**Hand-over after the visit to the etch tool builder**

They need a mass flow controller that meters one process gas, CHF3, into a vacuum chamber. Drifting controllers cost them wafers, so they want drift caught during a process step. We expect 4,000 a year. It is a premium product: cost matters, but after cleanliness and trust in the reading.

**Flow**
- Full scale 300 sccm, with the inlet anywhere from 2 to 4 bar absolute and the outlet from vacuum to 1 bar absolute.
- Within 1% of set point at full scale; a new set point reached in 0.5 s.
- It checks its own flow by a second method at least every 5 s, without stopping delivery.
- It stops the flow by itself when power fails. The gas line has its own isolation valves.

**Cleanliness**
- No rubber, threads or rubbing parts in the gas. Outward seals are metal or welded, and can be helium tested.
- Electronics and actuators can be changed without opening the gas path.

**Fit**
- Surface-mount gas stick, 1.125 inch: foot 28.6 x 105 mm, ports 92 mm apart, 4.6 mm bores with 7.4 x 0.6 mm seal counterbores. Two M4 bolts, 21.8 mm apart, straddle each port and are tightened from above.
- Neighbouring sticks leave 29.5 mm of width. Height up to 140 mm, mass up to 1.2 kg.

**Electrical**
- 24 V and CAN through a five-pin M12 plug, 10 W at most.
- Nine-pin D plug for analogue signals, RJ45 service jack, status lamp. Address and data rate are set by hand and readable without a computer.

**Surroundings**
- Indoor gas cabinet, 15 to 50 °C. Fitters lean on these units: allow 100 N sideways at the top, or on a plug.

We have machining, grinding, laser welding, polishing and a cleanroom. Regular suppliers cover castings, mouldings, sheet metal, pressings, springs, extrusions, circuit boards, coatings and catalogue parts.

---

**What the gas asks for**

Full flow is hardest at the lowest inlet pressure. If gas spreads outward through a thin flat gap, the flow is π h³ (P1² − P2²) / (12 µ ln(r2/r1)). With a seat of 3 mm bore and 5 mm outside, 2 bar absolute and vacuum beyond, 300 sccm of CHF3 needs a gap h of about 7.4 µm. With 1 bar at the outlet, the pressure term falls to three quarters and the gap rises by its cube root, to 8.1 µm. So the valve needs very little lift but very fine control: 1% of flow is a third of a percent of gap: 25 nm at 2 bar, and 16 nm at 4 bar, where the gap is only 4.7 µm.

A heated sensor tube with a bypass is the common way to measure flow. It waits for heat to pass through a tube wall, and its drift cannot be seen while gas flows. I choose to compute flow from gap, pressure and temperature. For the second method I shut the gas off upstream for a moment and watch the pressure fall in a known volume while the control valve keeps delivering.

The volume is a 12 mm bore, 20 mm deep, which with its passages makes 2.6 cm³ between the two seats. At full scale the pressure falls by 0.54 Pa·m³/s / 2.6 cm³ = 210 kPa/s, so 50 ms takes about 10 kPa, or 5% of 2 bar. The control valve opens a few percent further to make up for that. A tenth of the volume would lose half its pressure in the same time; ten times the volume, 26 cm³, would be a third of the whole block.

**One block, three stations**

The base is a 28.6 x 105 x 25.4 mm block of 316L. From rear to front it carries the shut-off valve, the known volume and the control valve. Every slanted 2.5 mm passage is drilled through a port or a bore that is needed anyway, so there are no plugged holes. Bodies of 25, 20 and 27.2 mm fill the deck with gaps of 1 and 1.4 mm. The cover is 83.4 mm long, which leaves the M4 bolts open from above.

The solid block weighs 28.6 x 105 x 25.4 mm x 8 g/cm³ = 610 g, half the limit, so the housing is aluminium.

**Opening 7 µm, and shutting without power**

A proportional solenoid could hold the control valve open, but a coil strong enough takes about 4 W all the time, right beside gas whose temperature I must know. A piezo stack takes almost nothing once it stands still. It lengthens with voltage, though, and would naturally push a valve shut, which fails open. So I stand it on a fixed bridge and let it lift a yoke that reaches down to the poppet. A spring under the bridge presses the poppet shut with 55 N. Gas at 4 bar under the 5 mm seat lifts with 0.4 MPa x 19.6 mm² = 8 N, so 47 N stay on the seat.

The 40 mm stack should give about 28 µm under load. An M4 x 0.25 screw in the yoke moves 0.7 µm a degree and is set 3 to 13 µm off the stack's tip, which leaves 15 to 25 µm of lift. A stack half as long would have almost nothing left at the wide setting.

The yoke is Kovar. About 59 mm of it lies between crosshead and tip; in stainless it would grow 59 mm x 11.5 x 10⁻⁶ x 35 K = 24 µm more over the temperature range and swallow the lift.

A sliding guide would rub in the gas. Instead the poppet is welded between two 0.12 mm diaphragms of alloy C-22, and the lower one also seals. I estimate 270 MPa at most in the foil, still to be tested. Poppet and valve body are lapped in one plane after welding, and the seat stands level with the base's deck, so the valve closes as the body is bolted down. A capacitive probe looks at the poppet's own end across 0.1 mm, so stretch in the yoke does not enter the reading.

**A shut-off that is nearly always open**

If this valve were normally closed, its coil would burn 4 W throughout delivery. Normally open, and powered for 50 ms at most once a second, it averages 0.2 W. The stem moves 0.15 mm inside a bellows that is welded at both ends, and its guide, spring and clip sit on the dry side. The solenoid pushes with 60 N when shut. Gas takes 10 N, the return spring 8 and the bellows 6, leaving 36 N on a PCTFE cone. The seat's projected ring, 3 to 3.5 mm, is 2.55 mm², so the cone sees 14 MPa. A metal cone would need far more force to seal.

**Housing and boards**

The top panel needs openings for three code switches, a lamp, the jack and the D plug, and the rear wall must hold an M12 plug with 6 mm of thread. A folded box has no metal for such threads, and milling an arch 101 mm high from solid turns most of the block into chips. At 4,000 a year a die-cast A380 frame pays for its tool; it needs 2.5° of draft and slides for the openings. A U of 0.8 mm 5052 sheet, laser cut and formed, slides over it and takes five countersunk screws. The main board stands upright along the middle, cut away round the yoke. A small sensor board sits directly over the transducer.

**Making the rest**

Base, valve body, bonnet and bridge are milled from bar; poppet, stem and soft seat are turned. The machined wetted steel is electropolished. The yoke is investment cast, with its soles ground. Foils and weld rings are blanked; crosshead, shims and clamp plate are laser cut. The bellows is formed from tube, the springs are coiled, the board post is sawn from bar and the labels are die cut. I buy the stack, probe, solenoid, transducer, thermistor, metal C-rings, connectors and screws.

**Order of assembly**

The poppet and its diaphragms are welded into the valve body, and the bellows to stem and bonnet. Both cartridges and the transducer go down on C-rings and are helium tested; slots lead the helium to all three rings. Nothing after that opens the gas path. Then come shim and solenoid, thermistor, spring, bridge, probe, stack, yoke and sensor board. The frame arrives with its electronics fitted, and is screwed down by two feet. The bus plug follows, the adjusting screw is set, the unit is calibrated and the cover slides on.

**Check against the brief**

- Full scale from 2 bar: met by calculation; 8.1 µm needed with 1 bar at the outlet, a few percent more during a self-check, and 15 µm available at least.
- 1% of set point: missed when the outlet pressure moves. With a steady outlet it is to be tested, and so is the 0.5 s. A rise from vacuum to 1 bar takes a quarter off the flow at 2 bar inlet, and gap, inlet pressure and temperature do not show it. Before release, a second pressure transducer must read the outlet side of the control valve; it is not yet drawn, and as the deck is full, its place has to be worked out.
- Self-check every 5 s during delivery: met in principle, up to once a second. Even every 5 s makes 6.3 million closures a year, so the bellows' fatigue life and the PCTFE cone's wear must be worked out and tested before release. Until the second transducer is in, a change of outlet pressure between checks is only caught at the next one.
- Shuts without power: met only once the stack can discharge, with 47 N on the seat. A stack left charged would hold the valve open, so a 100 kΩ resistor on the main board, not in the model yet, must drain its 3 µF or so, with a time constant of 0.3 s; at 100 V it takes 0.1 W. The upstream valve stays open, and leakage past the lapped metal seat is to be tested.
- No rubber, threads or rubbing guides in the gas; metal or welded outward seals: met.
- Helium test: met at both valves and the transducer. The transducer's ring lies under a clamped flange, where helium could only creep in, so its slot is cut 2.4 mm deep, 0.4 mm below the flange.
- Changing electronics and actuators: met for boards, solenoid, stack and probe, but the sensor board has six transducer and thermistor joints, and the probe's cable, to unsolder. The thermistor is glued into the base, outside the gas, and a way to free it has yet to be found. The pressure transducer itself closes the gas path and has to stay. I ask the tool builder whether a failed one may mean changing the whole controller.
- Foot and ports: met, 28.6 x 105 mm with ports 92 mm apart, 4.6 mm bores, 7.4 x 0.6 mm counterbores and M4 holes 21.8 mm apart.
- Width: met, 29.0 mm of 29.5 over the cover's screw heads. Height: met, 126.6 mm of 140 to the D plug's shell. Mass: met, 0.99 kg of 1.2.
- 10 W: 8 W budgeted at peak, to be measured.
- Connectors, lamp and hand-set dials: met, with a five-pin M12, a nine-pin D plug, an RJ45 jack, one lamp and three dials with engraved scales.
- 15 to 50 °C: the yoke is meant to match bridge and actuator, but that isn't shown. I need the stack's expansion from its maker, and the mismatch must stay below the smallest setting of 3 µm, or heat lifts the poppet. Calibration over the range is to be tested.
- 100 N by hand: to be tested. A push 100 mm above the deck tips the frame about an edge 13.2 mm from its screws, so each foot screw sees 100 x 100 / 13.2 / 2 = 380 N before prying. The 3 mm feet are the weak spot: their stress with prying, and that in the plugs' mountings, is to be worked out before release, and the feet or mountings made thicker where it is too high.
- Cost: not costed.

One more risk is the shut-off's stroke. Four heights, each held to ±0.02 mm, and the cones' diameters can add up to ±0.1 mm. The solenoid might then start from a 0.35 mm gap instead of 0.25, where its 29 N against 18 N is no longer assured. I gauge each stroke before the helium test and change a cartridge that gives too long a one; the longest that the solenoid surely closes is still to be measured.

design.py (build123d, millimetres) builds the pieces and their assembly, and ends with product, the parts list, where each made piece names the folder of its shop programs. Its other words: bodies: what moves as one, the first standing still; joins: how the copies of a body hold; joints: a tree, each at 0 in the pose drawn; after: joints that move first; holds_by: the pair that keeps a setting, or hand, or load; stops: copies that meet at the end of a range; springs: their two ends; cables: drawn only; order: each copy with the way it comes from, and how far; show: about six seconds of the product at work; flexes: a piece that bends as the hinge; bends: pressed aside as the other moves; part_of: the larger machine; yearly: how many are made in a year; spec: the ratings, loads, sizes and flows of such a product; harnesses: wires and cables with their ends, holds and runs, cut to length; tolerances: datums, sizes and fits that matter, by piece. Part 1 of 2:

FILE: design.py
"""Gas mass flow controller, 300 sccm: shut-off valve, known volume and piezo control valve on a surface-mount base."""
from math import copysign, cos, radians, sin, tan

from build123d import *

# Heights count from the top of the base. Gas runs from the rear (+y) to the front

UP = (Align.CENTER, Align.CENTER, Align.MIN)
DOWN = (Align.CENTER, Align.CENTER, Align.MAX)
PITCH = {2: 0.4, 2.5: 0.45, 3: 0.5, 4: 0.25, 10: 0.75, 12: 1}  # fine from M4 up
CLEAR = {2: 2.2, 2.5: 2.7, 3: 3.4, 4: 4.5}
POINT, RUN_OUT, BREAK = 140, 1.5, 0.3  # drill point, core hole past a thread, broken edge

# Base: MFC down port, 1.125 inch, for C-seals
BASE_W, BASE_L, BASE_H = 28.6, 105, 25.4
PORT_Y, MOUNT_X = 46, 10.9
PORT_D, PORT_DEPTH, PORT_SEAL_D, PORT_SEAL_H = 4.6, 4, 7.4, 0.6
VALVE_Y, VOLUME_Y, SHUTOFF_Y = -23.5, 1.5, 25
SEAT_D, CAVITY_D, CAVITY_H = 5, 16, 0.5
CHAMBER_D, CHAMBER_H, CONE_D = 12, 13, 3.5  # the shut-off's chamber and its 90 degree seat
RISER_D, RISER_OFF, INLET_OFF, PASSAGE_D = 3, 6, 4, 2.5
PORT_SLANT, PORT_CROSS = 45, 0.8  # drillings: lean, and depth on the mouth's axis
FILL_SLANT, FILL_CROSS, DRAIN_SLANT, DRAIN_CROSS = 55, 4, 60, 2.4
VOLUME_D, VOLUME_H = 12, 20  # 2.6 cm3 from seat to seat
RING_W, RING_H, RING_PLAY, VALVE_RING_D, BORE_RING_D = 1.2, 1, 0.2, 21.4, 14.6  # C-rings as crushed
TEST_W, TEST_H = 2, 0.4  # slots that lead helium to the C-rings
BASE_THREAD, BLOCK_R = 8, 2
VALVE_GLAND_D, BORE_GLAND_D = VALVE_RING_D + RING_PLAY, BORE_RING_D + RING_PLAY

# Control valve, normally closed: 7.4 microns of lift pass 300 sccm of CHF3 from 2 bar
# The poppet is welded between two diaphragms, and only then lapped in one plane with its body
LIFT = 0.025  # the actuator gives 28 microns under its 64 N load
BODY_W, BODY_L, BODY_H, BODY_BOLTS, BODY_THREAD, VENT_D = 26, 27.2, 9, (20, 22), 4.8, 1.5
FOIL_D, FOIL_BORE, FOIL_T, RECESS_D, RECESS_H = 17.9, 5.6, 0.12, 18, 0.6  # 270 MPa at most, and 140 from the lift
WELD_RING_T = 0.4  # rings at hub and rim keep the foil's bending off its seams
NOSE_D, NECK_D, PIN_D, PIN_PLAY = 5.5, 7, 4, 0.03
CROSS_W, CROSS_L, CROSS_T, CROSS_GAP = 10, 27, 3.6, 0.4
SPRING_D, SPRING_WIRE, SPRING_COILS, SPRING_FREE, SPRING_L = 8.4, 1.2, 2.5, 9.9, 7  # 55 N as fitted
BRIDGE_L, BRIDGE_H, BRIDGE_BOLTS, VAULT_W, VAULT_GAP, POCKET_D = 12, 21, (21, 7), 11, 1, 8.8
PIEZO_D, PIEZO_L, SPIGOT_D, SPIGOT_L, TIP_D, TIP_L, NEST_H = 10, 40, 8, 4.5, 5, 2, 5
YOKE_T, YOKE_GAP, YOKE_LEG, YOKE_H, YOKE_BAR, YOKE_FOOT, YOKE_SCREW_Y = 8, 13, 2, 64.5, 5, 2.5, 11
YOKE_R, YOKE_ROOT_R, SLIT_W, SLIT_H, PINCH_Y = 1, 0.25, 0.5, 12, -4.5
ADJUSTER_L = 6.5  # 0.7 microns a degree; set 3 to 13 microns off the tip by the probe's reading
PROBE_D, PROBE_L, PROBE_GAP, LEAD_W, LEAD_Z, PROBE_SCREW_Z = 5, 11.5, 0.1, 2, 24, 22.5
NECK_Z, NECK_TOP = RING_H + RECESS_H, BODY_H - RECESS_H
CROSS_TOP, BRIDGE_TOP = BODY_H + CROSS_GAP + CROSS_T, BODY_H + BRIDGE_H
WELD_RING_Z, PINCH_Z = (NECK_Z - FOIL_T - WELD_RING_T, NECK_TOP + FOIL_T), YOKE_H - YOKE_BAR / 2
SET_SCREWS = [(PROBE_D, PROBE_SCREW_Z), (SPIGOT_D, BRIDGE_TOP - NEST_H / 2)]  # bore, height

# Shut-off valve, normally open: the coil is on only for the 50 ms of a measurement, once a second at most
# At 4 bar absolute, gas (10 N), spring (8) and bellows (6) leave 36 of the solenoid's 60 N on the seat, 14 MPa
STROKE, STROKE_BAND, SHIM_BAND = 0.15, 0.02, 0.05  # plus or minus on each height that sets the stroke, or the shim
BELLOWS_D, BELLOWS_BORE, BELLOWS_L, BELLOWS_TOP = 8, 5.3, 10, 0.8
BONNET_W, BONNET_H, BONNET_BOLTS, BONNET_GRIP, BOLT_SEAT_D = 25, 15, (17, 17), 10, 6
STEM_D, STEM_TOP, GUIDE_D, GUIDE_TOP, GUIDE_PLAY = 4.8, 10.6, 3.5, 4, 0.05
RETURN_D, RETURN_WIRE, RETURN_COILS, RETURN_FREE, RETURN_L = 5.2, 0.6, 3, 7, 5  # 8 N as fitted, against 3.5 from vacuum
CLIP_D, CLIP_BORE, CLIP_T, CLIP_PLAY = 6, 2.3, 0.6, 0.05  # DIN 6799
CLIP_WAY_D = 8  # the clip and its fork go in through the bonnet's rear wall
SOFT_D, SOFT_H, SOFT_ROOT_D, SOFT_TIP_D, SOFT_PRESS = 6, 2, 4.8, 2.4, 0.06
COLLAR_D, COLLAR_H, STAKED_D, STAKED_H = 6.8, 0.6, 5.1, 0.3
COIL_D, COIL_H, COIL_NOSE, PILOT_D, ARMATURE_T, PLUNGER_D = 25, 16, 4, 12, 3, 3  # two pole faces of 90 mm2: 0.9 T gives 60 N
# The solenoid is turned leads forward; two cone points on the lower flank of its nose's groove draw it onto the shim
VEE_DROP, VEE_DEPTH, COIL_SCREW_Z, COIL_SCREW_L, POINT_D = 2.5, 1.1, 12.5, 6, 0.5
SHIM_D, SHIM_T, AIR_GAP = 17, 0.3, 0.1  # the shim is picked to leave this gap under the armature when shut
SOFT_Z = STROKE - CHAMBER_H + (SOFT_ROOT_D - CONE_D) / 2
BELLOWS_Z, CLIP_Z, COIL_Z = BELLOWS_TOP - BELLOWS_L, GUIDE_TOP + RETURN_L, BONNET_H + SHIM_T
PILOT_R = (PILOT_D - GUIDE_PLAY) / 2
POINT_X = PILOT_R - VEE_DEPTH + (COIL_Z - VEE_DROP - COIL_SCREW_Z) + POINT_D / 2

# Pressure and temperature
CELL_D, CELL_H, CELL_FLAT, CELL_SEAT_D, CELL_SEAT_H, CELL_PINS = 13, 12, 5.5, 17, 2, 2
NIP = 0.1  # the transducer's flange stands proud, so that the plate bears on it alone
CLAMP_W, CLAMP_L, CLAMP_T, CLAMP_BOLTS = 26, 20, 4, (17, 12.4)
NTC_D, NTC_L, NTC_PINS, NTC_AT, NTC_WELL_D, NTC_DEPTH = 2.4, 10, 1.3, (4.2, -9.8), 2.5, 12
STANDOFF_H, STANDOFF_X, SENSOR_L, SENSOR_Y, PCB_T, PIN_OUT = 12, 9.7, 21.4, -0.6, 1.6, 0.8
CLAMP_TOP = NIP + CLAMP_T
SENSOR_Z = CLAMP_TOP + STANDOFF_H

# Cover and frame
CASE_L, CASE_H, SHEET, COVER_GAP = 83.4, 101, 0.8, 0.4
SEAM, FRAME_R = 0.3, 1.4
FRAME_W = BASE_W - 2 * (SHEET + SEAM)
REAR, FRONT = CASE_L / 2, SHEET - CASE_L / 2
WALL, PANEL_T, DRAFT, BOSS_W, LUG_W, LUG_T = 2.8, 4.2, 2.5, 5.4, 7, 4.5
PLUG_THREAD = 6  # eight turns, stronger than the plug's hollow shell
END_PADS = [(FRONT, 2, BOSS_W, 4.4), (REAR, 10, 13, PLUG_THREAD + 0.2)]  # wall, thread, width, thickness
FOOT_W, FOOT_H, FOOT_END, FOOT_SCREW_Y = 8.2, 3, 46.9, 44.4
KEYHOLE_D, KEYHOLE_Z = 6.4, 4.4
SINK_D, COVER_HOLE_D, COVER_THREAD = 4, 3, 5.5  # for ISO 7046 M2
END_Z = 88.2  # front screw and bus plug
UPPER_SCREW = (34.5, 94.6)
LOWER_SCREW = (38.8, 38.5)
LABEL_T, LABEL_R = 0.1, 2
END_LABEL, END_LABEL_Z = (19, 63), 54.8
TOP_LABEL, TOP_LABEL_AT = (9.6, 19), (-6.4, -21.6)

# Top panel
DIAL_X, DIAL_Y, DIAL_PITCH, DIAL_HOLE_D = -6.9, 5.3, 12.1, 4.4
DIAL_STEP, TICK_FROM, TICK_TO, ARC_R, TICK_W = 36, 2.6, 3.6, 3.3, 0.3
DIAL_MARKS = [(range(7), (6.6, 9.4), [8]), (range(10), None, []), (range(3), (3, 9), [3, 9])]  # ticks, arc, pointers off the arc
DIALS = [(DIAL_X, DIAL_Y + k * DIAL_PITCH) for k in (-1, 0, 1)]
LAMP_AT, LAMP_HOLE_D = (3, -31.8), 4.6  # right half of the panel
JACK_AT, JACK_WINDOW = (6.2, -9.9), (11.6, 16.6)
PEG_DROP = 10.9
JACK_HOLES = [(3.25, 11.43, PEG_DROP), (1.57, 15.5, PEG_DROP + 3.05)]  # pegs and shield tabs: size, spacing, drop
DSUB_AT, DSUB_WINDOW, DSUB_EAR_D = (6, 14.6), (11.4, 20.6), 6
DSUB_POSTS, DSUB_AXIS, DSUB_FLANGE_Z, DSUB_SCREW_DROP = 25, 6.3, CASE_H - 5.8, 9.5  # DE-9, right angle
SWITCH_Z, LAMP_Z, JACK_Z = CASE_H - PANEL_T - 0.4, CASE_H - 4.6, CASE_H - 1
POST_W, POST_T, POST_H = 8, 6, 17

# Main board, upright along the middle
PCB_FACE = DSUB_AT[0] - DSUB_AXIS
PCB_BACK = PCB_FACE - PCB_T
PCB_OUTLINE = [(-14, 36.5), (35, 36.5), (35, 47.5), (37.5, 47.5), (37.5, 79), (30.6, 79), (30.6, 96.2), (-36, 96.2),
               (-36, 82), (-19, 82), (-19, 78.5), (-14, 78.5)]
LUGS = [(-32.5, 85.5), (31.5, 40.5)]
POST_AT = (PCB_BACK - POST_W / 2, DSUB_AT[1] + DSUB_POSTS / 2)
POST_TOP = CASE_H - PANEL_T + POST_W / 2 * tan(radians(DRAFT))
POST_SCREW_Z = DSUB_FLANGE_Z - DSUB_SCREW_DROP


def corners(size, y=0):
    """The four places of a bolt pattern, going round."""
    return [(i * size[0] / 2, y + j * size[1] / 2) for i, j in ((1, 1), (-1, 1), (-1, -1), (1, -1))]


def drilling(y, z, to_y, slant, rise):
    """Start, way and length of a slanted gas passage that ends at to_y."""
    way = Vector(0, sin(radians(slant)) * (1 if to_y > y else -1), rise * cos(radians(slant)))
    return Vector(0, y, z), way, (to_y - y) / way.Y


MOUNT_HOLES = corners((2 * MOUNT_X, 2 * PORT_Y))
VALVE_HOLES, CLAMP_HOLES, BONNET_HOLES = corners(BODY_BOLTS, VALVE_Y), corners(CLAMP_BOLTS, VOLUME_Y), corners(BONNET_BOLTS, SHUTOFF_Y)
PORTS, FEET = [(0, PORT_Y), (0, -PORT_Y)], [(0, FOOT_SCREW_Y), (0, -FOOT_SCREW_Y)]
YOKE_HOLES, STANDOFFS = [(0, YOKE_SCREW_Y), (0, -YOKE_SCREW_Y)], [(STANDOFF_X, 0), (-STANDOFF_X, 0)]
PASSAGES = [drilling(PORT_Y, PORT_CROSS - BASE_H, SHUTOFF_Y + INLET_OFF, PORT_SLANT, 1),
            drilling(VOLUME_Y, -FILL_CROSS, SHUTOFF_Y, FILL_SLANT, -1),
            drilling(VOLUME_Y, -DRAIN_CROSS, VALVE_Y, DRAIN_SLANT, -1),
            drilling(-PORT_Y, PORT_CROSS - BASE_H, VALVE_Y - RISER_OFF, PORT_SLANT, 1)]
RISERS = [((start + way * length).Y, round(1.2 - (start + way * length).Z, 1)) for start, way, length in PASSAGES[1:]]  # y, depth


def blind_hole(d, depth):
    """Cuts a drilled hole with its point, downward from the present places."""
    tip = depth + d / 2 / tan(radians(POINT / 2))
    section = Face(Wire.make_polygon([(0, 0, 0), (d / 2, 0, 0), (d / 2, 0, -depth), (0, 0, -tip)]))
    add(Solid.revolve(section, 360, Axis.Z), mode=Mode.SUBTRACT)


def tapped_hole(d, depth):
    Cylinder(d / 2, depth, align=DOWN, mode=Mode.SUBTRACT)
    blind_hole(d - PITCH[d], depth + RUN_OUT)


def recess(d, depth, align=DOWN):
    Cylinder(d / 2, depth, align=align, mode=Mode.SUBTRACT)


def countersink(d=SINK_D):
    Cone(0, d / 2, d / 2, align=DOWN, mode=Mode.SUBTRACT)


def d_shape(high, wide, r):
    """The outline of a D-sub shell, its narrow side toward -x."""
    with BuildSketch(mode=Mode.PRIVATE) as shape:
        Trapezoid(wide + high * tan(radians(10)), high, 80, rotation=90)
        fillet(shape.vertices(), r)
    return shape.sketch


def dial_point(dial, step, r):
    """A point of a dial's scale: step 0 is toward the front, and steps run clockwise."""
    return dial[0] - r * sin(radians(step * DIAL_STEP)), dial[1] - r * cos(radians(step * DIAL_STEP))


def dial_strokes():
    """The engraved lines (two points) and arcs (three points) round the dials."""
    for dial, (ticks, arc, pointers) in zip(DIALS, DIAL_MARKS):
        yield from ([dial_point(dial, step, r) for r in (TICK_FROM, TICK_TO)] for step in ticks)
        yield from ([dial_point(dial, step, r) for r in (ARC_R, ARC_R + 1)] for step in pointers)
        if arc:
            yield [dial_point(dial, step, ARC_R) for step in (arc[0], sum(arc) / 2, arc[1])]


# ---- Gas path ----

def make_base():
    with BuildPart() as base:
        Box(BASE_W, BASE_L, BASE_H, align=DOWN)
        with Locations(*MOUNT_HOLES):
            Hole(CLEAR[4] / 2)
        chamfer(base.edges().group_by(Axis.Z)[-1], BREAK)
        with BuildSketch(), Locations((0, VALVE_Y)):  # the control seat is left standing
            Circle(CAVITY_D / 2)
            Circle(SEAT_D / 2, mode=Mode.SUBTRACT)
        extrude(amount=-CAVITY_H, mode=Mode.SUBTRACT)
        with Locations((0, SHUTOFF_Y)):
            recess(BORE_GLAND_D, RING_H)
            recess(CHAMBER_D, CHAMBER_H)
            Box(BASE_W, TEST_W, TEST_H, align=DOWN, mode=Mode.SUBTRACT)
            with Locations((0, 0, -CHAMBER_H)):
                countersink(CONE_D)
        with Locations((0, VOLUME_Y)):  # known volume under the transducer
            recess(CELL_SEAT_D, CELL_SEAT_H)
            recess(BORE_GLAND_D, CELL_SEAT_H + RING_H)
            Box(BASE_W, TEST_W, CELL_SEAT_H + TEST_H, align=DOWN, mode=Mode.SUBTRACT)
            blind_hole(VOLUME_D, VOLUME_H)
        with Locations(Plane((0, 0, -BASE_H), x_dir=(1, 0, 0), z_dir=(0, 0, -1))), Locations(*PORTS):
            recess(PORT_SEAL_D, PORT_SEAL_H)
            blind_hole(PORT_D, PORT_DEPTH)
        for y, depth in RISERS:
            with Locations((0, y)):
                blind_hole(RISER_D, depth)
        for start, way, length in PASSAGES:
            with Locations(Plane(start, z_dir=-way)):
                recess(PASSAGE_D, length)
        with Locations(*VALVE_HOLES, *CLAMP_HOLES, *BONNET_HOLES):
            tapped_hole(3, BASE_THREAD)
        with Locations(*FEET):
            tapped_hole(2.5, BASE_THREAD)
        with Locations((0, VOLUME_Y)), Locations(NTC_AT):
            blind_hole(NTC_WELL_D, NTC_DEPTH)
            countersink(NTC_WELL_D + 2 * BREAK)
    return base.part


def make_valve_body():
    with BuildPart() as body:
        with BuildSketch():
            RectangleRounded(BODY_W, BODY_L, BLOCK_R)
        extrude(amount=BODY_H)
        Hole(CAVITY_D / 2)
        recess(VALVE_GLAND_D, RING_H, UP)
        recess(RECESS_D, NECK_Z, UP)
        Box(BODY_W, TEST_W, TEST_H, align=UP, mode=Mode.SUBTRACT)
        with Locations(*corners(BODY_BOLTS)):
            Hole(CLEAR[3] / 2)
        with Locations((0, 0, BODY_H)):
            recess(RECESS_D, RECESS_H)
            with Locations(*corners(BRIDGE_BOLTS)):
                tapped_hole(2.5, BODY_THREAD)
        with Locations(Plane((0, 0, BODY_H / 2), z_dir=(0, 1, 0))):  # vents the room between the diaphragms
            recess(VENT_D, BODY_L / 2)
    return body.part


def make_bonnet():
    with BuildPart() as bonnet:
        with BuildSketch():
            RectangleRounded(BONNET_W, BONNET_W, BLOCK_R)
        extrude(amount=BONNET_H)
        Hole(GUIDE_D / 2)
        recess(BELLOWS_D + GUIDE_PLAY, BELLOWS_TOP, UP)
        with Locations((0, 0, BONNET_H)):
            recess(PILOT_D, BONNET_H - GUIDE_TOP)
            countersink(PILOT_D + 2 * BREAK)
            with Locations(*corners(BONNET_BOLTS)):
                CounterBoreHole(CLEAR[3] / 2, BOLT_SEAT_D / 2, BONNET_H - BONNET_GRIP)
        with Locations(Plane.YZ), Locations((0, COIL_SCREW_Z)):
            Hole(3 / 2)
        with Locations(Plane.XZ), Locations((0, CLIP_Z + CLIP_T / 2)):
            recess(CLIP_WAY_D, BONNET_W / 2)
    return bonnet.part


def ring(outside, bore, height):
    with BuildPart() as tube:
        Cylinder(outside / 2, height, align=UP)
        Hole(bore / 2)
    return tube.part


def make_stroke_shim():
    return ring(SHIM_D, 12.2, SHIM_T)


def make_diaphragm():
    return ring(FOIL_D, FOIL_BORE, FOIL_T)


def make_hub_ring():
    return ring(NECK_D, FOIL_BORE, WELD_RING_T)


def make_rim_ring():
    return ring(FOIL_D, CAVITY_D, WELD_RING_T)


def make_bellows():
    return ring(BELLOWS_D, BELLOWS_BORE, BELLOWS_L)


def make_closing_spring():
    return ring(SPRING_D, SPRING_D - 2 * SPRING_WIRE, SPRING_L)


def make_return_spring():
    return ring(RETURN_D, RETURN_D - 2 * RETURN_WIRE, RETURN_L)


def make_poppet():
    with BuildPart() as poppet:
        Cylinder(NOSE_D / 2, BODY_H + CROSS_GAP, align=UP)
        Cylinder((PIN_D - PIN_PLAY) / 2, CROSS_TOP, align=UP)  # its end is the probe's target
        with Locations((0, 0, NECK_Z)):
            Cylinder(NECK_D / 2, NECK_TOP - NECK_Z, align=UP)
    return poppet.part


def make_stem(lip_d=STAKED_D, lip_h=STAKED_H):
    """The stem, its collar staked over the soft seat's shoulder."""
    with BuildPart() as stem:
        Cylinder((GUIDE_D - GUIDE_PLAY) / 2, STEM_TOP, align=UP)
        with Locations((0, 0, BELLOWS_Z)):
            Cylinder(STEM_D / 2, BELLOWS_L, align=UP)
            Cylinder(BELLOWS_D / 2, BELLOWS_Z - SOFT_Z, align=DOWN)
        with Locations((0, 0, SOFT_Z)):
            Cylinder(COLLAR_D / 2, lip_h, align=DOWN)
            recess(lip_d, lip_h)
            recess(SOFT_D, SOFT_H, UP)
        with BuildSketch(Plane.XY.offset(CLIP_Z - CLIP_PLAY)):
            Circle(GUIDE_D / 2)
            Circle(CLIP_BORE / 2, mode=Mode.SUBTRACT)
        extrude(amount=CLIP_T + CLIP_PLAY, mode=Mode.SUBTRACT)
    return stem.part


def make_soft_seat():
    with BuildPart() as seat:
        Cylinder((SOFT_D + SOFT_PRESS) / 2, SOFT_H, align=UP)
        chamfer(seat.edges().sort_by(Axis.Z)[-1], BREAK)
        Cone(SOFT_TIP_D / 2, SOFT_ROOT_D / 2, (SOFT_ROOT_D - SOFT_TIP_D) / 2, align=DOWN)
    return seat.part


def cell_outline(play=0):
    """The transducer's can, whose flat turns its pins to the board's holes."""
    with BuildSketch(mode=Mode.PRIVATE) as can:
        Circle(CELL_D / 2 + play)
        split(bisect_by=Plane.XZ.offset(CELL_FLAT + play), keep=Keep.BOTTOM)
    return can.sketch


def clamp_outline():
    with BuildSketch(mode=Mode.PRIVATE) as outline:
        RectangleRounded(CLAMP_W, CLAMP_L, BLOCK_R)
        add(cell_outline(0.1), mode=Mode.SUBTRACT)
        with Locations(NTC_AT):  # way for the thermistor
            Circle(NTC_WELL_D / 2 + 0.25, mode=Mode.SUBTRACT)
    return outline.sketch


def make_clamp_plate():
    with BuildPart() as plate:
        extrude(clamp_outline(), CLAMP_T)
        with Locations(*corners(CLAMP_BOLTS)):
            Hole(CLEAR[3] / 2)
        with Locations(*STANDOFFS):
            Hole(3 / 2)
    return plate.part


# ---- Actuator ----

def make_crosshead():
    with BuildPart() as head:
        with BuildSketch():
            RectangleRounded(CROSS_W, CROSS_L, BLOCK_R)
        extrude(amount=CROSS_T)
        Hole(PIN_D / 2)
        with Locations(*YOKE_HOLES):
            Hole(2 / 2)
    return head.part


def make_bridge():
    with BuildPart() as bridge:
        with BuildSketch(Plane.XY.offset(BODY_H)):
            RectangleRounded(BODY_W, BRIDGE_L, BLOCK_R)
        extrude(amount=BRIDGE_H)
        Box(VAULT_W, BRIDGE_L, CROSS_TOP + VAULT_GAP, align=UP, mode=Mode.SUBTRACT)
        recess(POCKET_D, CROSS_TOP + SPRING_L, UP)
        with Locations((0, 0, BRIDGE_TOP)):
            recess(SPIGOT_D, NEST_H)
            Hole(PROBE_D / 2)
            with Locations(*corners(BRIDGE_BOLTS)):
                Hole(CLEAR[2.5] / 2)
        with Locations((-BODY_W / 2, 0, LEAD_Z - LEAD_W / 2)):  # way for the probe's lead
            Box(BODY_W, LEAD_W, BRIDGE_H, align=UP, mode=Mode.SUBTRACT)
        with Locations(Plane.YZ.offset(BODY_W / 2)), Locations(*[(0, z) for _, z in SET_SCREWS]):
            recess(3, BODY_W / 2)
    return bridge.part


def yoke_arch():
    """The yoke as cast."""
    with BuildPart(mode=Mode.PRIVATE) as yoke:
        with BuildSketch(Plane.YZ) as arch:
            Rectangle(YOKE_GAP + 2 * YOKE_LEG, YOKE_H, align=UP[1:])
            Rectangle(CROSS_L, YOKE_FOOT, align=UP[1:])
            Rectangle(YOKE_GAP, YOKE_H - YOKE_BAR, align=UP[1:], mode=Mode.SUBTRACT)
            *_, window, top = arch.vertices().group_by(Axis.Y)
            fillet(window + top, YOKE_R)
            fillet(arch.vertices().group_by(Axis.Y)[1].sort_by(Axis.X)[1:3], YOKE_ROOT_R)
        extrude(amount=YOKE_T / 2, both=True)
    return yoke.part


def make_yoke():
    with BuildPart() as yoke:
        add(yoke_arch())
        with Locations(*YOKE_HOLES):
            Hole(CLEAR[2] / 2)
        Hole(4 / 2)
        with Locations((0, 0, YOKE_H)):  # the slit top is pinched onto the adjusting screw's thread
            Box(SLIT_W, CROSS_L, SLIT_H, align=DOWN, mode=Mode.SUBTRACT)
        with Locations(Plane.YZ), Locations((PINCH_Y, PINCH_Z)):
            recess(CLEAR[2], YOKE_T / 2, UP)
            recess(2, YOKE_T / 2)
    return yoke.part


# ---- Housing and boards ----

def frame_arch():
    """The frame without windows or holes; its die parts at the back of the main board."""
    parting = Plane.YZ.offset(PCB_BACK)
    with BuildPart(mode=Mode.PRIVATE) as arch:
        with Locations((0, (FRONT + REAR) / 2)):
            Box(FRAME_W, REAR - FRONT, CASE_H, align=UP)
        fillet(arch.edges().filter_by(Axis.Z).group_by(Axis.Y)[0], FRAME_R)
        with BuildSketch(parting, mode=Mode.PRIVATE) as room:
            with Locations(((FRONT + REAR) / 2, CASE_H - PANEL_T)):
                Rectangle(REAR - FRONT - 2 * WALL, CASE_H + WALL, align=DOWN[1:])
            for screw, turn in ((UPPER_SCREW, 90), (LOWER_SCREW, 0)):  # ribs for the cover's screws
                with Locations(Location(screw, turn)), Locations((BOSS_W / 2, 0)):
                    Rectangle(2 * BOSS_W, BOSS_W, mode=Mode.SUBTRACT)
            fillet(room.vertices(), 0.8)
        for way in (1, -1):
            extrude(room.sketch, FRAME_W / 2 - way * PCB_BACK, dir=(way, 0, 0), taper=-DRAFT, mode=Mode.SUBTRACT)
        for end, _, width, thickness in END_PADS:
            with BuildSketch(parting, mode=Mode.PRIVATE) as pad, Locations((end - copysign(thickness + 1, end) / 2, END_Z)):
                RectangleRounded(thickness - 1, width, 0.9)
            for way in (1, -1):
                extrude(pad.sketch, width / 2 - way * PCB_BACK, dir=(way, 0, 0), taper=DRAFT)
        with Locations(*cover_screws(SHEET)[1:]):  # lands on which the cover's sides are clamped
            Cylinder(SINK_D / 2, SEAM, align=DOWN)
        for y, z in LUGS:
            with BuildSketch(parting):
                root = REAR - 1 if y > 0 else FRONT + 1
                with Locations(((y + root) / 2, z)):
                    Rectangle(abs(root - y), LUG_W)
                with Locations((y, z)):
                    Circle(LUG_W / 2)
            extrude(amount=LUG_T, dir=(-1, 0, 0), taper=2 * DRAFT)
        for end in (FRONT, REAR):
            with BuildSketch(Plane.XZ.offset(-end)):
                Rectangle(FOOT_W, FOOT_H, align=UP[1:])
            extrude(amount=FOOT_END - abs(end), dir=(0, end, 0))
    return arch.part


def panel_windows():
    """The cores of the top panel's openings."""
    with BuildPart(mode=Mode.PRIVATE) as cores:
        with BuildSketch(Plane.XY.offset(CASE_H)):
            with Locations(*DIALS):
                Circle(DIAL_HOLE_D / 2)
            with Locations(LAMP_AT):
                Circle(LAMP_HOLE_D / 2)
            with Locations(JACK_AT):
                RectangleRounded(*JACK_WINDOW, 0.4)
            with Locations(DSUB_AT):
                add(d_shape(*DSUB_WINDOW, 2.5))
                SlotCenterToCenter(DSUB_POSTS, DSUB_EAR_D, rotation=90)
        extrude(amount=-PANEL_T)
    return cores.part


def cover_screws(depth=0):
    """The places of the cover's screws, so deep under its outside: one in front, two on each side."""
    sides = [Plane((side * BASE_W / 2, y, z), z_dir=(side, 0, 0)) for side in (1, -1) for y, z in (UPPER_SCREW, LOWER_SCREW)]
    return [face.offset(-depth) for face in (Plane((0, -REAR, END_Z), z_dir=(0, -1, 0)), *sides)]


def make_frame():
    with BuildPart() as frame:
        add(frame_arch())
        add(panel_windows(), mode=Mode.SUBTRACT)
        with BuildSketch(Plane.XY.offset(CASE_H)):
            for stroke in dial_strokes():
                with BuildLine(mode=Mode.PRIVATE):
                    line = Line(*stroke) if len(stroke) == 2 else ThreePointArc(*stroke)
                SlotArc(line, TICK_W)
        extrude(amount=-TICK_W / 2, mode=Mode.SUBTRACT)
        with Locations((*POST_AT, CASE_H)):
            recess(CLEAR[2], PANEL_T)
            countersink()
        with Locations(*FEET):
            recess(CLEAR[2.5], FOOT_H, UP)
        with Locations(*cover_screws(SHEET)[1:]):
            tapped_hole(2, COVER_THREAD)
        with Locations(Plane.YZ.offset(PCB_BACK)), Locations(*LUGS):
            recess(2.5, LUG_T)
        for end, size, _, thickness in END_PADS:
            with Locations(Plane((0, end, END_Z), z_dir=(0, end, 0))):
                tapped_hole(size, thickness + RUN_OUT)
        with Locations(*cover_screws(SHEET)):
            countersink(COVER_HOLE_D)
    return frame.part


def make_cover():
    with BuildPart() as cover:
        with BuildSketch(Plane.XY.offset(COVER_GAP)) as plan:
            Rectangle(BASE_W, CASE_L)
            with Locations((0, SHEET)):
                Rectangle(BASE_W - 2 * SHEET, CASE_L, mode=Mode.SUBTRACT)
            fillet(plan.vertices().group_by(Axis.Y)[1], SHEET)
            fillet(plan.vertices().group_by(Axis.Y)[0], 2 * SHEET)
        extrude(amount=CASE_H - COVER_GAP)
        with BuildSketch(Plane.XZ.offset(REAR)):
            add(keyhole())
        extrude(amount=-SHEET, mode=Mode.SUBTRACT)
        with Locations(*cover_screws()):
            recess(COVER_HOLE_D, SHEET)
            countersink()
    return cover.part


def keyhole():
    """The cover's notch, which passes over the front foot and its screw."""
    with BuildSketch(mode=Mode.PRIVATE) as notch:
        Rectangle(FOOT_W + 2 * COVER_GAP, FOOT_H + COVER_GAP, align=UP[1:])
        with Locations((0, KEYHOLE_Z)):
            Circle(KEYHOLE_D / 2)
    return notch.sketch


def make_board_post():
    with BuildPart() as post:
        with Locations((0, 0, -POST_H)):
            Box(POST_W, POST_T, POST_H + 1, align=UP)
        split(bisect_by=Plane.XY.rotated((0, DRAFT, 0)), keep=Keep.BOTTOM)  # lies on the panel's drafted underside
        with Locations((0, 0, 0.1)):
            tapped_hole(2, COVER_THREAD)
        with Locations(Plane((0, 0, POST_SCREW_Z - POST_TOP), z_dir=(1, 0, 0))):
            Hole(3 / 2)
    return post.part


def make_label(size):
    with BuildPart() as label:
        with BuildSketch():
            RectangleRounded(*size, LABEL_R)
        extrude(amount=LABEL_T)
    return label.part


def make_main_board():
    with BuildPart() as board:
        with BuildSketch() as outline:
            Polygon(*PCB_OUTLINE, align=None)
            fillet(outline.vertices(), 1)
        extrude(amount=PCB_T)
        with Locations(*LUGS):
            Hole(CLEAR[2.5] / 2)
        with Locations((DSUB_AT[1], POST_SCREW_Z)), GridLocations(DSUB_POSTS, 0, 2, 1):
            Hole(3.2 / 2)
        for size, spacing, drop in JACK_HOLES:
            with Locations((JACK_AT[1], JACK_Z - drop)), GridLocations(spacing, 0, 2, 1):
                Hole(size / 2)
    return board.part


def make_sensor_board():
    with BuildPart() as board:
        with BuildSketch(), Locations((0, SENSOR_Y)):
            RectangleRounded(CLAMP_W, SENSOR_L, 1)
        extrude(amount=PCB_T)
        with Locations(*STANDOFFS):
            Hole(3.2 / 2)
        with GridLocations(CELL_PINS, 0, 4, 1):
            Hole(0.9 / 2)
        with Locations(NTC_AT), GridLocations(NTC_PINS, 0, 2, 1):
            Hole(0.6 / 2)
    return board.part


# ---- Bought parts ----
# Solder pins are drawn on the transducer and the thermistor only

def make_screw(d, length, head_d, head_h, key, dome=0.25):
    """ISO 4762 cap screw; with a large dome, ISO 7380."""
    with BuildPart() as screw:
        Cylinder(head_d / 2, head_h, align=UP)
        fillet(screw.edges().sort_by(Axis.Z)[-1], dome)
        Cylinder(d / 2, length, align=DOWN)
        with BuildSketch(Plane.XY.offset(head_h)):
            RegularPolygon(key / 2, 6, major_radius=False)
        extrude(amount=-0.55 * head_h, mode=Mode.SUBTRACT)
    return screw.part


def make_sunk_screw(length):
    """ISO 7046 M2, cross recess; z = 0 is the mouth of its countersink."""
    with BuildPart() as screw:
        with Locations((0, 0, 1.9 - SINK_D / 2)):
            Cone(0, 1.9, 1.9, align=DOWN)
            Cylinder(1.9, 0.3, align=UP)
        Cylinder(1, length, align=DOWN)
        for plane in (Plane.XZ, Plane.YZ):
            with BuildSketch(plane):
                Polygon((-1.1, 0.2), (-0.3, -1), (0.3, -1), (1.1, 0.2), align=None)
            extrude(amount=0.25, both=True, mode=Mode.SUBTRACT)
    return screw.part


def make_set_screw(d, length, point):
    with BuildPart() as screw:
        Cylinder(d / 2, length, align=DOWN)
        chamfer(screw.edges().sort_by(Axis.Z)[0], (d - point) / 2)
        with BuildSketch():
            RegularPolygon(d / 4, 6, major_radius=False)
        extrude(amount=-0.4 * length, mode=Mode.SUBTRACT)
    return screw.part


def make_adjusting_screw():
    with BuildPart() as screw:
        with BuildSketch():
            RegularPolygon(3, 6, major_radius=False)
        extrude(amount=2.5)
        Cylinder(4 / 2, ADJUSTER_L, align=DOWN)
        chamfer(screw.edges().sort_by(Axis.Z)[0], BREAK)
    return screw.part


def make_nut():
    """ISO 4032 M3."""
    with BuildPart() as nut:
        with BuildSketch():
            RegularPolygon(5.5 / 2, 6, major_radius=False)
        extrude(amount=2.4)
        Hole(3 / 2)
    return nut.part


def make_clip():
    with BuildPart() as clip:
        Cylinder(CLIP_D / 2, CLIP_T, align=UP)
        Hole(CLIP_BORE / 2)
        with Locations((CLIP_D / 2, 0)):
            Box(CLIP_D, 0.8 * CLIP_BORE, CLIP_T, align=UP, mode=Mode.SUBTRACT)
    return clip.part


def make_standoff():
    with BuildPart() as standoff:
        with BuildSketch():
            RegularPolygon(2.5, 6, major_radius=False)
        extrude(amount=STANDOFF_H)
        Cylinder(1.5, CLAMP_T, align=DOWN)
        with Locations((0, 0, STANDOFF_H)):
            recess(3, 7)
    return standoff.part


def make_c_ring(d):
    with BuildPart() as seal:
        with BuildSketch(Plane.XZ), Locations(((d - RING_W) / 2, RING_H / 2)):
            SlotOverall(RING_W, RING_H)
            SlotOverall(RING_W - 0.3, RING_H - 0.3, mode=Mode.SUBTRACT)
            Rectangle(RING_W, RING_H / 2, align=(Align.MAX, Align.CENTER), mode=Mode.SUBTRACT)
        revolve(axis=Axis.Z)
    return seal.part


def make_piezo_stack():
    """A 5 x 5 x 36 stack under its own preload, in a steel case that guides the tip."""
    with BuildPart() as case:
        Cylinder(PIEZO_D / 2, PIEZO_L, align=UP)
        Cylinder((SPIGOT_D - PIN_PLAY) / 2, SPIGOT_L, align=DOWN)
    return case.part


def make_piezo_tip():
    with BuildPart() as tip:
        Cylinder(TIP_D / 2, TIP_L, align=UP)
        fillet(tip.edges().sort_by(Axis.Z)[-1], 1.5)
    return tip.part


def make_probe():
    with BuildPart() as probe:
        Cylinder((PROBE_D - PIN_PLAY) / 2, PROBE_L, align=UP)
    return probe.part


def make_solenoid():
    with BuildPart() as solenoid:
        Cylinder(COIL_D / 2, COIL_H, align=UP)
        Cylinder(PILOT_R, COIL_NOSE, align=DOWN)
        with BuildSketch(Plane.XZ), Locations((PILOT_R, -VEE_DROP)):
            RegularPolygon(VEE_DEPTH, 4)
        revolve(axis=Axis.Z, mode=Mode.SUBTRACT)
        Hole((PLUNGER_D + GUIDE_PLAY) / 2)
    return solenoid.part


def make_plunger():
    """The flat armature and its push rod, which only touches the stem."""
    with BuildPart() as plunger:
        rod = COIL_Z + COIL_H + AIR_GAP + STROKE - STEM_TOP
        Cylinder(PLUNGER_D / 2, rod, align=UP)
        chamfer(plunger.edges().sort_by(Axis.Z)[0], 0.8)
        with Locations((0, 0, rod)):
            Cylinder(COIL_D / 2, ARMATURE_T, align=UP)
    return plunger.part


def make_transducer():
    with BuildPart() as cell:
        with Locations((0, 0, NIP)):
            Cylinder(CELL_SEAT_D / 2 - 0.05, CELL_SEAT_H + NIP, align=DOWN)
        extrude(cell_outline(), CELL_H)
        with GridLocations(CELL_PINS, 0, 4, 1):
            Cylinder(0.25, SENSOR_Z + PCB_T + PIN_OUT, align=UP)
    return cell.part


def make_thermistor():
    with BuildPart() as probe:
        with Locations((0, 0, -NTC_DEPTH)):
            Cylinder(NTC_D / 2, NTC_L, align=UP)
            with GridLocations(NTC_PINS, 0, 2, 1):
                Cylinder(0.15, NTC_DEPTH + SENSOR_Z + PCB_T + PIN_OUT, align=UP)
    return probe.part


def make_switch():
    """Side-setting code switch; z = 0 is its face."""
    with BuildPart() as switch:
        with Locations((PCB_BACK - DIAL_X, 0)):
            Box(8.6, 7.2, 5.5, align=(Align.MAX, Align.CENTER, Align.MAX))
        recess(3.1, 3)
    return switch.part


def make_rotor():
    with BuildPart() as rotor:
        with Locations((0, 0, -3)):
            Cylinder(1.5, 5.5, align=UP)
        with BuildSketch(Plane.XY.offset(2.5)):  # arrow slot
            Polygon((0, -1.3), (0.7, -0.4), (0.3, -0.4), (0.3, 1.2), (-0.3, 1.2), (-0.3, -0.4), (-0.7, -0.4), align=None)
        extrude(amount=-0.9, mode=Mode.SUBTRACT)
    return rotor.part


def make_lamp():
    """3 mm lamp in a right-angle holder; z = 0 is the holder's face."""
    with BuildPart() as lamp:
        Cylinder(1.5, 2.8, align=UP)
        fillet(lamp.edges().sort_by(Axis.Z)[-1], 1.4)
        Box(2 * (LAMP_AT[0] - PCB_FACE), 7, 6.4, align=DOWN)
    return lamp.part


def make_jack():
    """8P8C jack to IEC 60603-7, latch toward the board, between two lamp windows; z = 0 is its face."""
    with BuildPart() as jack:
        Box(11, 15.9, 21.5, align=DOWN)
        with Locations((PCB_FACE - JACK_AT[0], 0, -4)):
            Box(2, 15.9, 17.5, align=(Align.MIN, Align.CENTER, Align.MAX))
        with Locations((1.4, 0)):
            Box(6.9, 11.9, 14, align=DOWN, mode=Mode.SUBTRACT)
        with Locations((-3.4, 0)):
            Box(3.2, 6.2, 14, align=DOWN, mode=Mode.SUBTRACT)
            with GridLocations(0, 10.8, 1, 2):
                Box(2, 3.8, 0.3, align=UP)
    return jack.part


def make_d_plug():
    """DE-9 plug to IEC 60807-3 with 4-40 posts; z = 0 is the face of its flange."""
    with BuildPart() as plug:
        Box(12.5, 30.8, 2.5, align=DOWN)
        with Locations((-DSUB_AXIS, 0)):
            Box(2.5, 30.8, 12.7, align=(Align.MIN, Align.CENTER, Align.MAX))
            Box(10, 17, 12.7, align=(Align.MIN, Align.CENTER, Align.MAX))
        extrude(d_shape(9, 17.4, 2.6), 6)
        extrude(d_shape(8.3, 16.7, 2.25), 6, mode=Mode.SUBTRACT)
        for x, count in ((1.42, 5), (-1.42, 4)):
            with Locations((x, 0)), GridLocations(0, 2.77, 1, count):
                Cylinder(0.5, 5.3, align=UP)
        with BuildSketch(), GridLocations(0, DSUB_POSTS, 1, 2):
            RegularPolygon(2.3, 6, major_radius=False, rotation=30)
            Circle(1.4, mode=Mode.SUBTRACT)
        extrude(amount=5.8)
        with Locations(Plane.YZ), Locations((0, -DSUB_SCREW_DROP)), GridLocations(DSUB_POSTS, 0, 2, 1):
            Hole(3.2 / 2)
    return plug.part


def make_bus_plug():
    """M12 A-coded panel plug to IEC 61076-2-101; z = 0 is its shoulder."""
    with BuildPart() as plug:
        Cylinder(6, 9.2, align=UP)
        chamfer(plug.edges().sort_by(Axis.Z)[-1], 0.6)
        Cylinder(5, PLUG_THREAD, align=DOWN)
        with BuildSketch(Plane.XZ), Locations((6, 5.5)), GridLocations(0, PITCH[12], 1, 6):  # coupling thread as rings
            Polygon((0.1, -0.35), (0.1, 0.35), (-0.5, 0), align=None)
        revolve(axis=Axis.Z, mode=Mode.SUBTRACT)
        with GridLocations(13, 0, 2, 1):  # spanner flats
            Box(2, 12, 2, align=UP, mode=Mode.SUBTRACT)
        with Locations((0, 0, 0.7)):
            recess(8.4, 8.5, UP)
            Cylinder(0.5, 6.5, align=UP)
            with PolarLocations(2.5, 4, 45):
                Cylinder(0.5, 6.5, align=UP)
            with Locations((0, 4.1)):
                Cylinder(0.7, 7.5, align=UP)
    return plug.part

DECK = Pos(0, 0, BASE_H)
VALVE, VOLUME, SHUTOFF = (DECK * Pos(0, y) for y in (VALVE_Y, VOLUME_Y, SHUTOFF_Y))
BOARD = DECK * Plane.YZ.offset(PCB_FACE).location

if __name__ == "__main__":
    diaphragm, hub_ring, rim_ring = make_diaphragm(), make_hub_ring(), make_rim_ring()
    bore_ring, set_screw, coil_screw = make_c_ring(BORE_RING_D), make_set_screw(3, 8, 2.3), make_set_screw(3, COIL_SCREW_L, POINT_D)
    valve_bolt, clamp_bolt = (make_screw(3, length, 5.5, 3, 2.5) for length in (16, 10))
    yoke_screw, pinch_screw = (make_screw(2, length, 3.8, 2, 1.5) for length in (6, 8))
    foot_screw, board_screw = (make_screw(2.5, length, 4.7, 1.4, 1.5, 1.2) for length in (8, 6))
    sensor_screw, post_screw = (make_screw(3, length, 5.7, 1.65, 2, 1.4) for length in (6, 10))
    bridge_screw, cover_screw = make_screw(2.5, 25, 4.5, 2.5, 2), make_sunk_screw(5)
    standoff, switch, rotor = make_standoff(), make_switch(), make_rotor()
    assembly = Compound(children=[
        DECK * make_base(),  # Base-1
        VALVE * make_c_ring(VALVE_RING_D),  # Valve seal-1
        *[VALVE * Pos(0, 0, z) * diaphragm for z in (NECK_Z - FOIL_T, NECK_TOP)],  # Diaphragm
        *[VALVE * Pos(0, 0, z) * hub_ring for z in WELD_RING_Z],  # Hub ring
        *[VALVE * Pos(0, 0, z) * rim_ring for z in WELD_RING_Z],  # Rim ring
        VALVE * make_valve_body(),  # Valve body-1
        VALVE * make_poppet(),  # Poppet-1
        VALVE * Pos(0, 0, CROSS_TOP - CROSS_T) * make_crosshead(),  # Crosshead-1
        *[DECK * Pos(x, y, BODY_H) * valve_bolt for x, y in VALVE_HOLES],  # Valve bolt
        VALVE * Pos(0, 0, CROSS_TOP) * make_closing_spring(),  # Closing spring-1
        VALVE * make_bridge(),  # Bridge-1
        *[VALVE * Pos(x, y, BRIDGE_TOP) * bridge_screw for x, y in corners(BRIDGE_BOLTS)],  # Bridge screw
        VALVE * Pos(0, 0, CROSS_TOP + PROBE_GAP) * make_probe(),  # Position probe-1
        *[VALVE * Pos((d - PIN_PLAY) / 2 + 8, 0, z) * Rot(0, 90, 0) * set_screw for d, z in SET_SCREWS],  # Set screw
        VALVE * Pos(0, 0, BRIDGE_TOP) * make_piezo_stack(),  # Piezo stack-1
        VALVE * Pos(0, 0, BRIDGE_TOP + PIEZO_L) * make_piezo_tip(),  # Piezo tip-1
        VALVE * Pos(0, 0, CROSS_TOP) * make_yoke(),  # Yoke-1
        *[VALVE * Pos(x, y, CROSS_TOP + YOKE_FOOT) * yoke_screw for x, y in YOKE_HOLES],  # Yoke screw
        VALVE * Pos(0, 0, BRIDGE_TOP + PIEZO_L + TIP_L + ADJUSTER_L) * make_adjusting_screw(),  # Adjusting screw-1
        VALVE * Pos(YOKE_T / 2, PINCH_Y, CROSS_TOP + PINCH_Z) * Rot(0, 90, 0) * pinch_screw,  # Pinch screw-1
        SHUTOFF * Pos(0, 0, -RING_H) * bore_ring,  # Bonnet seal-1
        SHUTOFF * Pos(0, 0, SOFT_Z) * make_soft_seat(),  # Soft seat-1
        SHUTOFF * make_stem(),  # Stem-1
        SHUTOFF * Pos(0, 0, BELLOWS_Z) * make_bellows(),  # Bellows-1
        SHUTOFF * make_bonnet(),  # Bonnet-1
        SHUTOFF * Pos(0, 0, GUIDE_TOP) * make_return_spring(),  # Return spring-1
        SHUTOFF * Pos(0, 0, CLIP_Z) * Rot(0, 0, -90) * make_clip(),  # Stem clip-1
        *[DECK * Pos(x, y, BONNET_GRIP) * valve_bolt for x, y in BONNET_HOLES],  # Bonnet bolt
        SHUTOFF * Pos(0, 0, BONNET_H) * make_stroke_shim(),  # Stroke shim-1
        SHUTOFF * Pos(0, 0, COIL_Z) * make_solenoid(),  # Solenoid-1
        SHUTOFF * Pos(0, 0, STEM_TOP) * make_plunger(),  # Solenoid plunger-1
        *[SHUTOFF * Pos(side * (POINT_X + COIL_SCREW_L), 0, COIL_SCREW_Z) * Rot(0, side * 90, 0) * coil_screw for side in (1, -1)],  # Solenoid screw
        VOLUME * Pos(0, 0, -CELL_SEAT_H - RING_H) * bore_ring,  # Transducer seal-1
        VOLUME * make_transducer(),  # Pressure transducer-1
        VOLUME * Pos(0, 0, NIP) * make_clamp_plate(),  # Clamp plate-1
        *[DECK * Pos(x, y, CLAMP_TOP) * clamp_bolt for x, y in CLAMP_HOLES],  # Clamp bolt
        *[VOLUME * Pos(x, y, CLAMP_TOP) * standoff for x, y in STANDOFFS],  # Standoff
        VOLUME * Pos(*NTC_AT) * make_thermistor(),  # Thermistor-1
        VOLUME * Pos(0, 0, SENSOR_Z) * make_sensor_board(),  # Sensor board-1
        *[VOLUME * Pos(x, y, SENSOR_Z + PCB_T) * sensor_screw for x, y in STANDOFFS],  # Sensor board screw
        DECK * make_frame(),  # Frame-1
        *[DECK * Pos(x, y, FOOT_H) * foot_screw for x, y in FEET],  # Foot screw
        DECK * Pos(0, REAR, END_Z) * Rot(-90, 0, 0) * make_bus_plug(),  # Bus plug-1
        DECK * Pos(*POST_AT, POST_TOP) * make_board_post(),  # Board post-1
        DECK * Pos(*POST_AT, CASE_H) * make_sunk_screw(8),  # Top screw-1
        BOARD * Pos(0, 0, -PCB_T) * make_main_board(),  # Main board-1
        *[BOARD * Pos(*lug) * board_screw for lug in LUGS],  # Board screw
        *[BOARD * Pos(POST_AT[1] - k * DSUB_POSTS, POST_SCREW_Z, 2.5) * post_screw for k in (0, 1)],  # Post screw
        BOARD * Pos(POST_AT[1] - DSUB_POSTS, POST_SCREW_Z, -PCB_T) * Rot(180, 0, 90) * make_nut(),  # Plug nut-1
        *[DECK * Pos(*dial, SWITCH_Z) * switch for dial in DIALS],  # Code switch
        *[DECK * Pos(*dial, SWITCH_Z) * rotor for dial in DIALS],  # Switch rotor
        DECK * Pos(*LAMP_AT, LAMP_Z) * make_lamp(),  # Status LED-1
        DECK * Pos(*JACK_AT, JACK_Z) * make_jack(),  # Service jack-1
        DECK * Pos(*DSUB_AT, DSUB_FLANGE_Z) * make_d_plug(),  # D plug-1
        DECK * make_cover(),  # Cover-1
        *[DECK * face.location * cover_screw for face in cover_screws()],  # Cover screw
        DECK * Pos(0, -REAR, END_LABEL_Z) * Rot(90, 0, 0) * make_label(END_LABEL),  # End label-1
        DECK * Pos(*TOP_LABEL_AT, CASE_H) * make_label(TOP_LABEL),  # Top label-1
    ])


def at(x, y, z):
    return [x, y, z + BASE_H]


def copies(name, count):
    return [f"{name}-{k + 1}" for k in range(count)]


def put(*names, way=(0, 0, 1), travel=40):
    return {"put": list(names), "from": list(way), "travel": travel}


def made(folder, material, finish="stainless steel", **more):
    return {"folder": folder, "material": material, "finish": finish, **more}


def bought(name, material, finish, grams, *threads):
    return {"bought": name, "material": material, "finish": finish, "grams": grams, "threads": list(threads)}


def thread(d, start, end, male=True):
    return {"male": male, "d": d, "pitch": PITCH[d], "from": [0, 0, start], "to": [0, 0, end]}


def heights(*faces):
    """Faces (a point on each, plus or minus) that are held closely to the face on which the piece seats."""
    return {"general": "ISO 2768-mK", "features": [{"at": point, "place": band} for point, band in faces]}


def harness(name, start, socket, way, wires):
    """Wires from a unit or socket, pin for pin, to a socket of the main board."""
    return {"name": name, "after": "Bus plug-1", "ends": {"a": start, "b": {"board": "Main board-1", "ref": socket}}, "runs": [["a", *way, "b"]],
            "wires": [[net, f"a.{k}", f"b.{k}", f"AWG28 PTFE {colour}", amps] for k, (net, colour, amps) in enumerate(wires, 1)]}


def leads(copy, place, out, row):
    return {"on": copy, "by": "lead", "at": at(*place), "out": out, "row": row, "pitch": 1.2}


WETTED, WHITE = "stainless steel 316L", "#e4e4de paint"
PIEZO = "housed piezo actuator 10 x 46.5, preloaded 250 N, 100 V, 32 um, 900 N"
SOLENOID = "flat-armature push solenoid 25 x 19, 12 ohm 4 W, 29 N at 0.25 mm, 60 N at 0.1 mm"
SWITCH = "rotary code switch, 10 detents, BCD, side setting"

product = {
    "name": "Gas mass flow controller",
    "yearly": 4000,
    "part_of": "gas panel of a wafer process tool",
    "pieces": {
        "Base": made("base", WETTED),
        "Valve body": made("valve_body", WETTED),
        "Bonnet": made("bonnet", WETTED),
        "Poppet": made("poppet", WETTED),
        "Stem": made("stem", WETTED, set=True),
        "Bellows": made("bellows", WETTED),
        "Diaphragm": made("diaphragm", "nickel alloy C-22", flexible=True),
        "Hub ring": made("hub_ring", WETTED),
        "Rim ring": made("rim_ring", WETTED),
        "Stroke shim": made("stroke_shim", "stainless steel 304"),
        "Soft seat": made("soft_seat", "PCTFE", "white plastic"),
        "Crosshead": made("crosshead", "stainless steel 304"),
        "Bridge": made("bridge", "stainless steel 303"),
        "Yoke": made("yoke", "nickel alloy Kovar"),  # grows with heat as bridge and actuator together do
        "Closing spring": made("closing_spring", "stainless steel 304"),
        "Return spring": made("return_spring", "stainless steel 304"),
        "Clamp plate": made("clamp_plate", "stainless steel 17-4PH"),
        "Frame": made("frame", "aluminium A380", WHITE),
        "Cover": made("cover", "aluminium 5052-H32", WHITE),
        "Board post": made("board_post", "aluminium 6061-T6", "aluminium"),
        "End label": made("end_label", "PET", "#e9e9ec plastic"),
        "Top label": made("top_label", "PET", "#e9e9ec plastic"),
        "Main board": made("main_board", "FR4", "green plastic"),
        "Sensor board": made("sensor_board", "FR4", "green plastic"),
        "Valve seal": bought("metal C-ring seal 21.4 x 1.2", WETTED, "stainless steel", 0.2),
        **{name: bought("metal C-ring seal 14.6 x 1.2", WETTED, "stainless steel", 0.15) for name in ("Bonnet seal", "Transducer seal")},
        "Piezo stack": bought(PIEZO, "stainless steel 304", "stainless steel", 18),
        "Piezo tip": bought(PIEZO, "stainless steel 420", "stainless steel", 0.3),
        "Solenoid": bought(SOLENOID, "mild steel S235", "nickel", 56),
        "Solenoid plunger": bought(SOLENOID, "mild steel S235", "nickel", 13),
        "Position probe": bought("guarded capacitive displacement probe 5 x 11.5, radial coax lead", "stainless steel 304", "stainless steel", 2),
        "Pressure transducer": bought("piezoresistive pressure sensor cell 5 bar absolute, flush 316L diaphragm", WETTED, "stainless steel", 12),
        "Thermistor": bought("NTC thermistor probe 10k, 2.4 x 10, with insulated wire legs", "stainless steel 304", "stainless steel", 0.3),
        "Code switch": bought(SWITCH, "PBT-GF30", "#3a3a3a plastic", 0.5),
        "Switch rotor": bought(SWITCH, "PBT-GF30", "#6b6252 plastic", 0.05),
        "Status LED": bought("red and green LED 3 mm in a right-angle holder", "PC", "#2c302e plastic", 0.4),
        "Service jack": bought("RJ45 jack with magnetics and two lamps, low profile, right angle", "PBT-GF30", "#2a2a2a plastic", 5),
        "D plug": bought("D-sub 9 plug, right angle, with posts", "mild steel S235", "nickel", 9) | {"inside": "black plastic"},
        "Bus plug": bought("M12 5-pin panel plug with leads, M10x0.75 mounting", "brass C360", "nickel", 8, thread(10, 0, -PLUG_THREAD), thread(12, 2, 9.2)) | {"inside": "black plastic"},
        "Standoff": bought("hex standoff M3 x 12, male-female", "stainless steel 303", "stainless steel", 2, thread(3, 0, -CLAMP_T), thread(3, STANDOFF_H, STANDOFF_H - 7, False)),
        "Cover screw": bought("ISO7046 M2x5 countersunk screw", "stainless steel 304", "stainless steel", 0.15, thread(2, -1, -5)),
        "Top screw": bought("ISO7046 M2x8 countersunk screw", "stainless steel 304", "stainless steel", 0.2, thread(2, -1, -8)),
        "Solenoid screw": bought("ISO4027 M3x6 cone-point set screw, thread lock", "stainless steel 304", "stainless steel", 0.2, thread(3, 0, -4.75)),
        "Adjusting screw": bought("fine adjustment screw M4x0.25, hexagon head", "stainless steel 303", "stainless steel", 1.2, thread(4, 0, -ADJUSTER_L)),
        **{name: {"bought": size, "material": "stainless steel 304", "finish": "stainless steel"} for name, size in {
            "Valve bolt": "ISO4762 M3x16", "Bonnet bolt": "ISO4762 M3x16", "Clamp bolt": "ISO4762 M3x10", "Bridge screw": "ISO4762 M2.5x25",
            "Yoke screw": "ISO4762 M2x6", "Pinch screw": "ISO4762 M2x8", "Foot screw": "ISO7380 M2.5x8", "Board screw": "ISO7380 M2.5x6",
            "Post screw": "ISO7380 M3x10", "Sensor board screw": "ISO7380 M3x6", "Set screw": "ISO4026 M3x8",
            "Plug nut": "ISO4032 M3", "Stem clip": "DIN6799 2.3"}.items()},
    },
    "bodies": {
        "base": ["Base-1"],
        "poppet": ["Poppet-1", *copies("Hub ring", 2), "Crosshead-1", "Yoke-1", *copies("Yoke screw", 2), "Adjusting screw-1", "Pinch screw-1", "Piezo tip-1"],
        "stem": ["Stem-1", "Soft seat-1", "Stem clip-1", "Solenoid plunger-1"],
        **{f"rotor {k}": [f"Switch rotor-{k}"] for k in (1, 2, 3)},
    },
    "joins": [
        # laser seams all round; those of the diaphragms go through ring and foil
        *[[thin, "Poppet-1", "weld"] for thin in ("Diaphragm-1", *copies("Hub ring", 2), "Crosshead-1")],
        *[[thin, "Valve body-1", "weld"] for thin in (*copies("Diaphragm", 2), *copies("Rim ring", 2))],
        ["Bellows-1", "Stem-1", "weld"], ["Bellows-1", "Bonnet-1", "weld"],
        ["Soft seat-1", "Stem-1", "press"], ["Stem-1", "Soft seat-1", "stake"],
        # screwed, with thread locker
        *[[screw, "Crosshead-1", "glue"] for screw in copies("Yoke screw", 2)], ["Bus plug-1", "Frame-1", "glue"],
        # epoxy, and the labels' own adhesive
        ["Thermistor-1", "Base-1", "glue"],
        ["End label-1", "Cover-1", "glue"], ["Top label-1", "Frame-1", "glue"],
        *[[part, "Main board-1", "solder"] for part in (*copies("Code switch", 3), "Status LED-1", "Service jack-1", "D plug-1")],
        *[[part, "Sensor board-1", "solder"] for part in ("Pressure transducer-1", "Thermistor-1")],
    ],
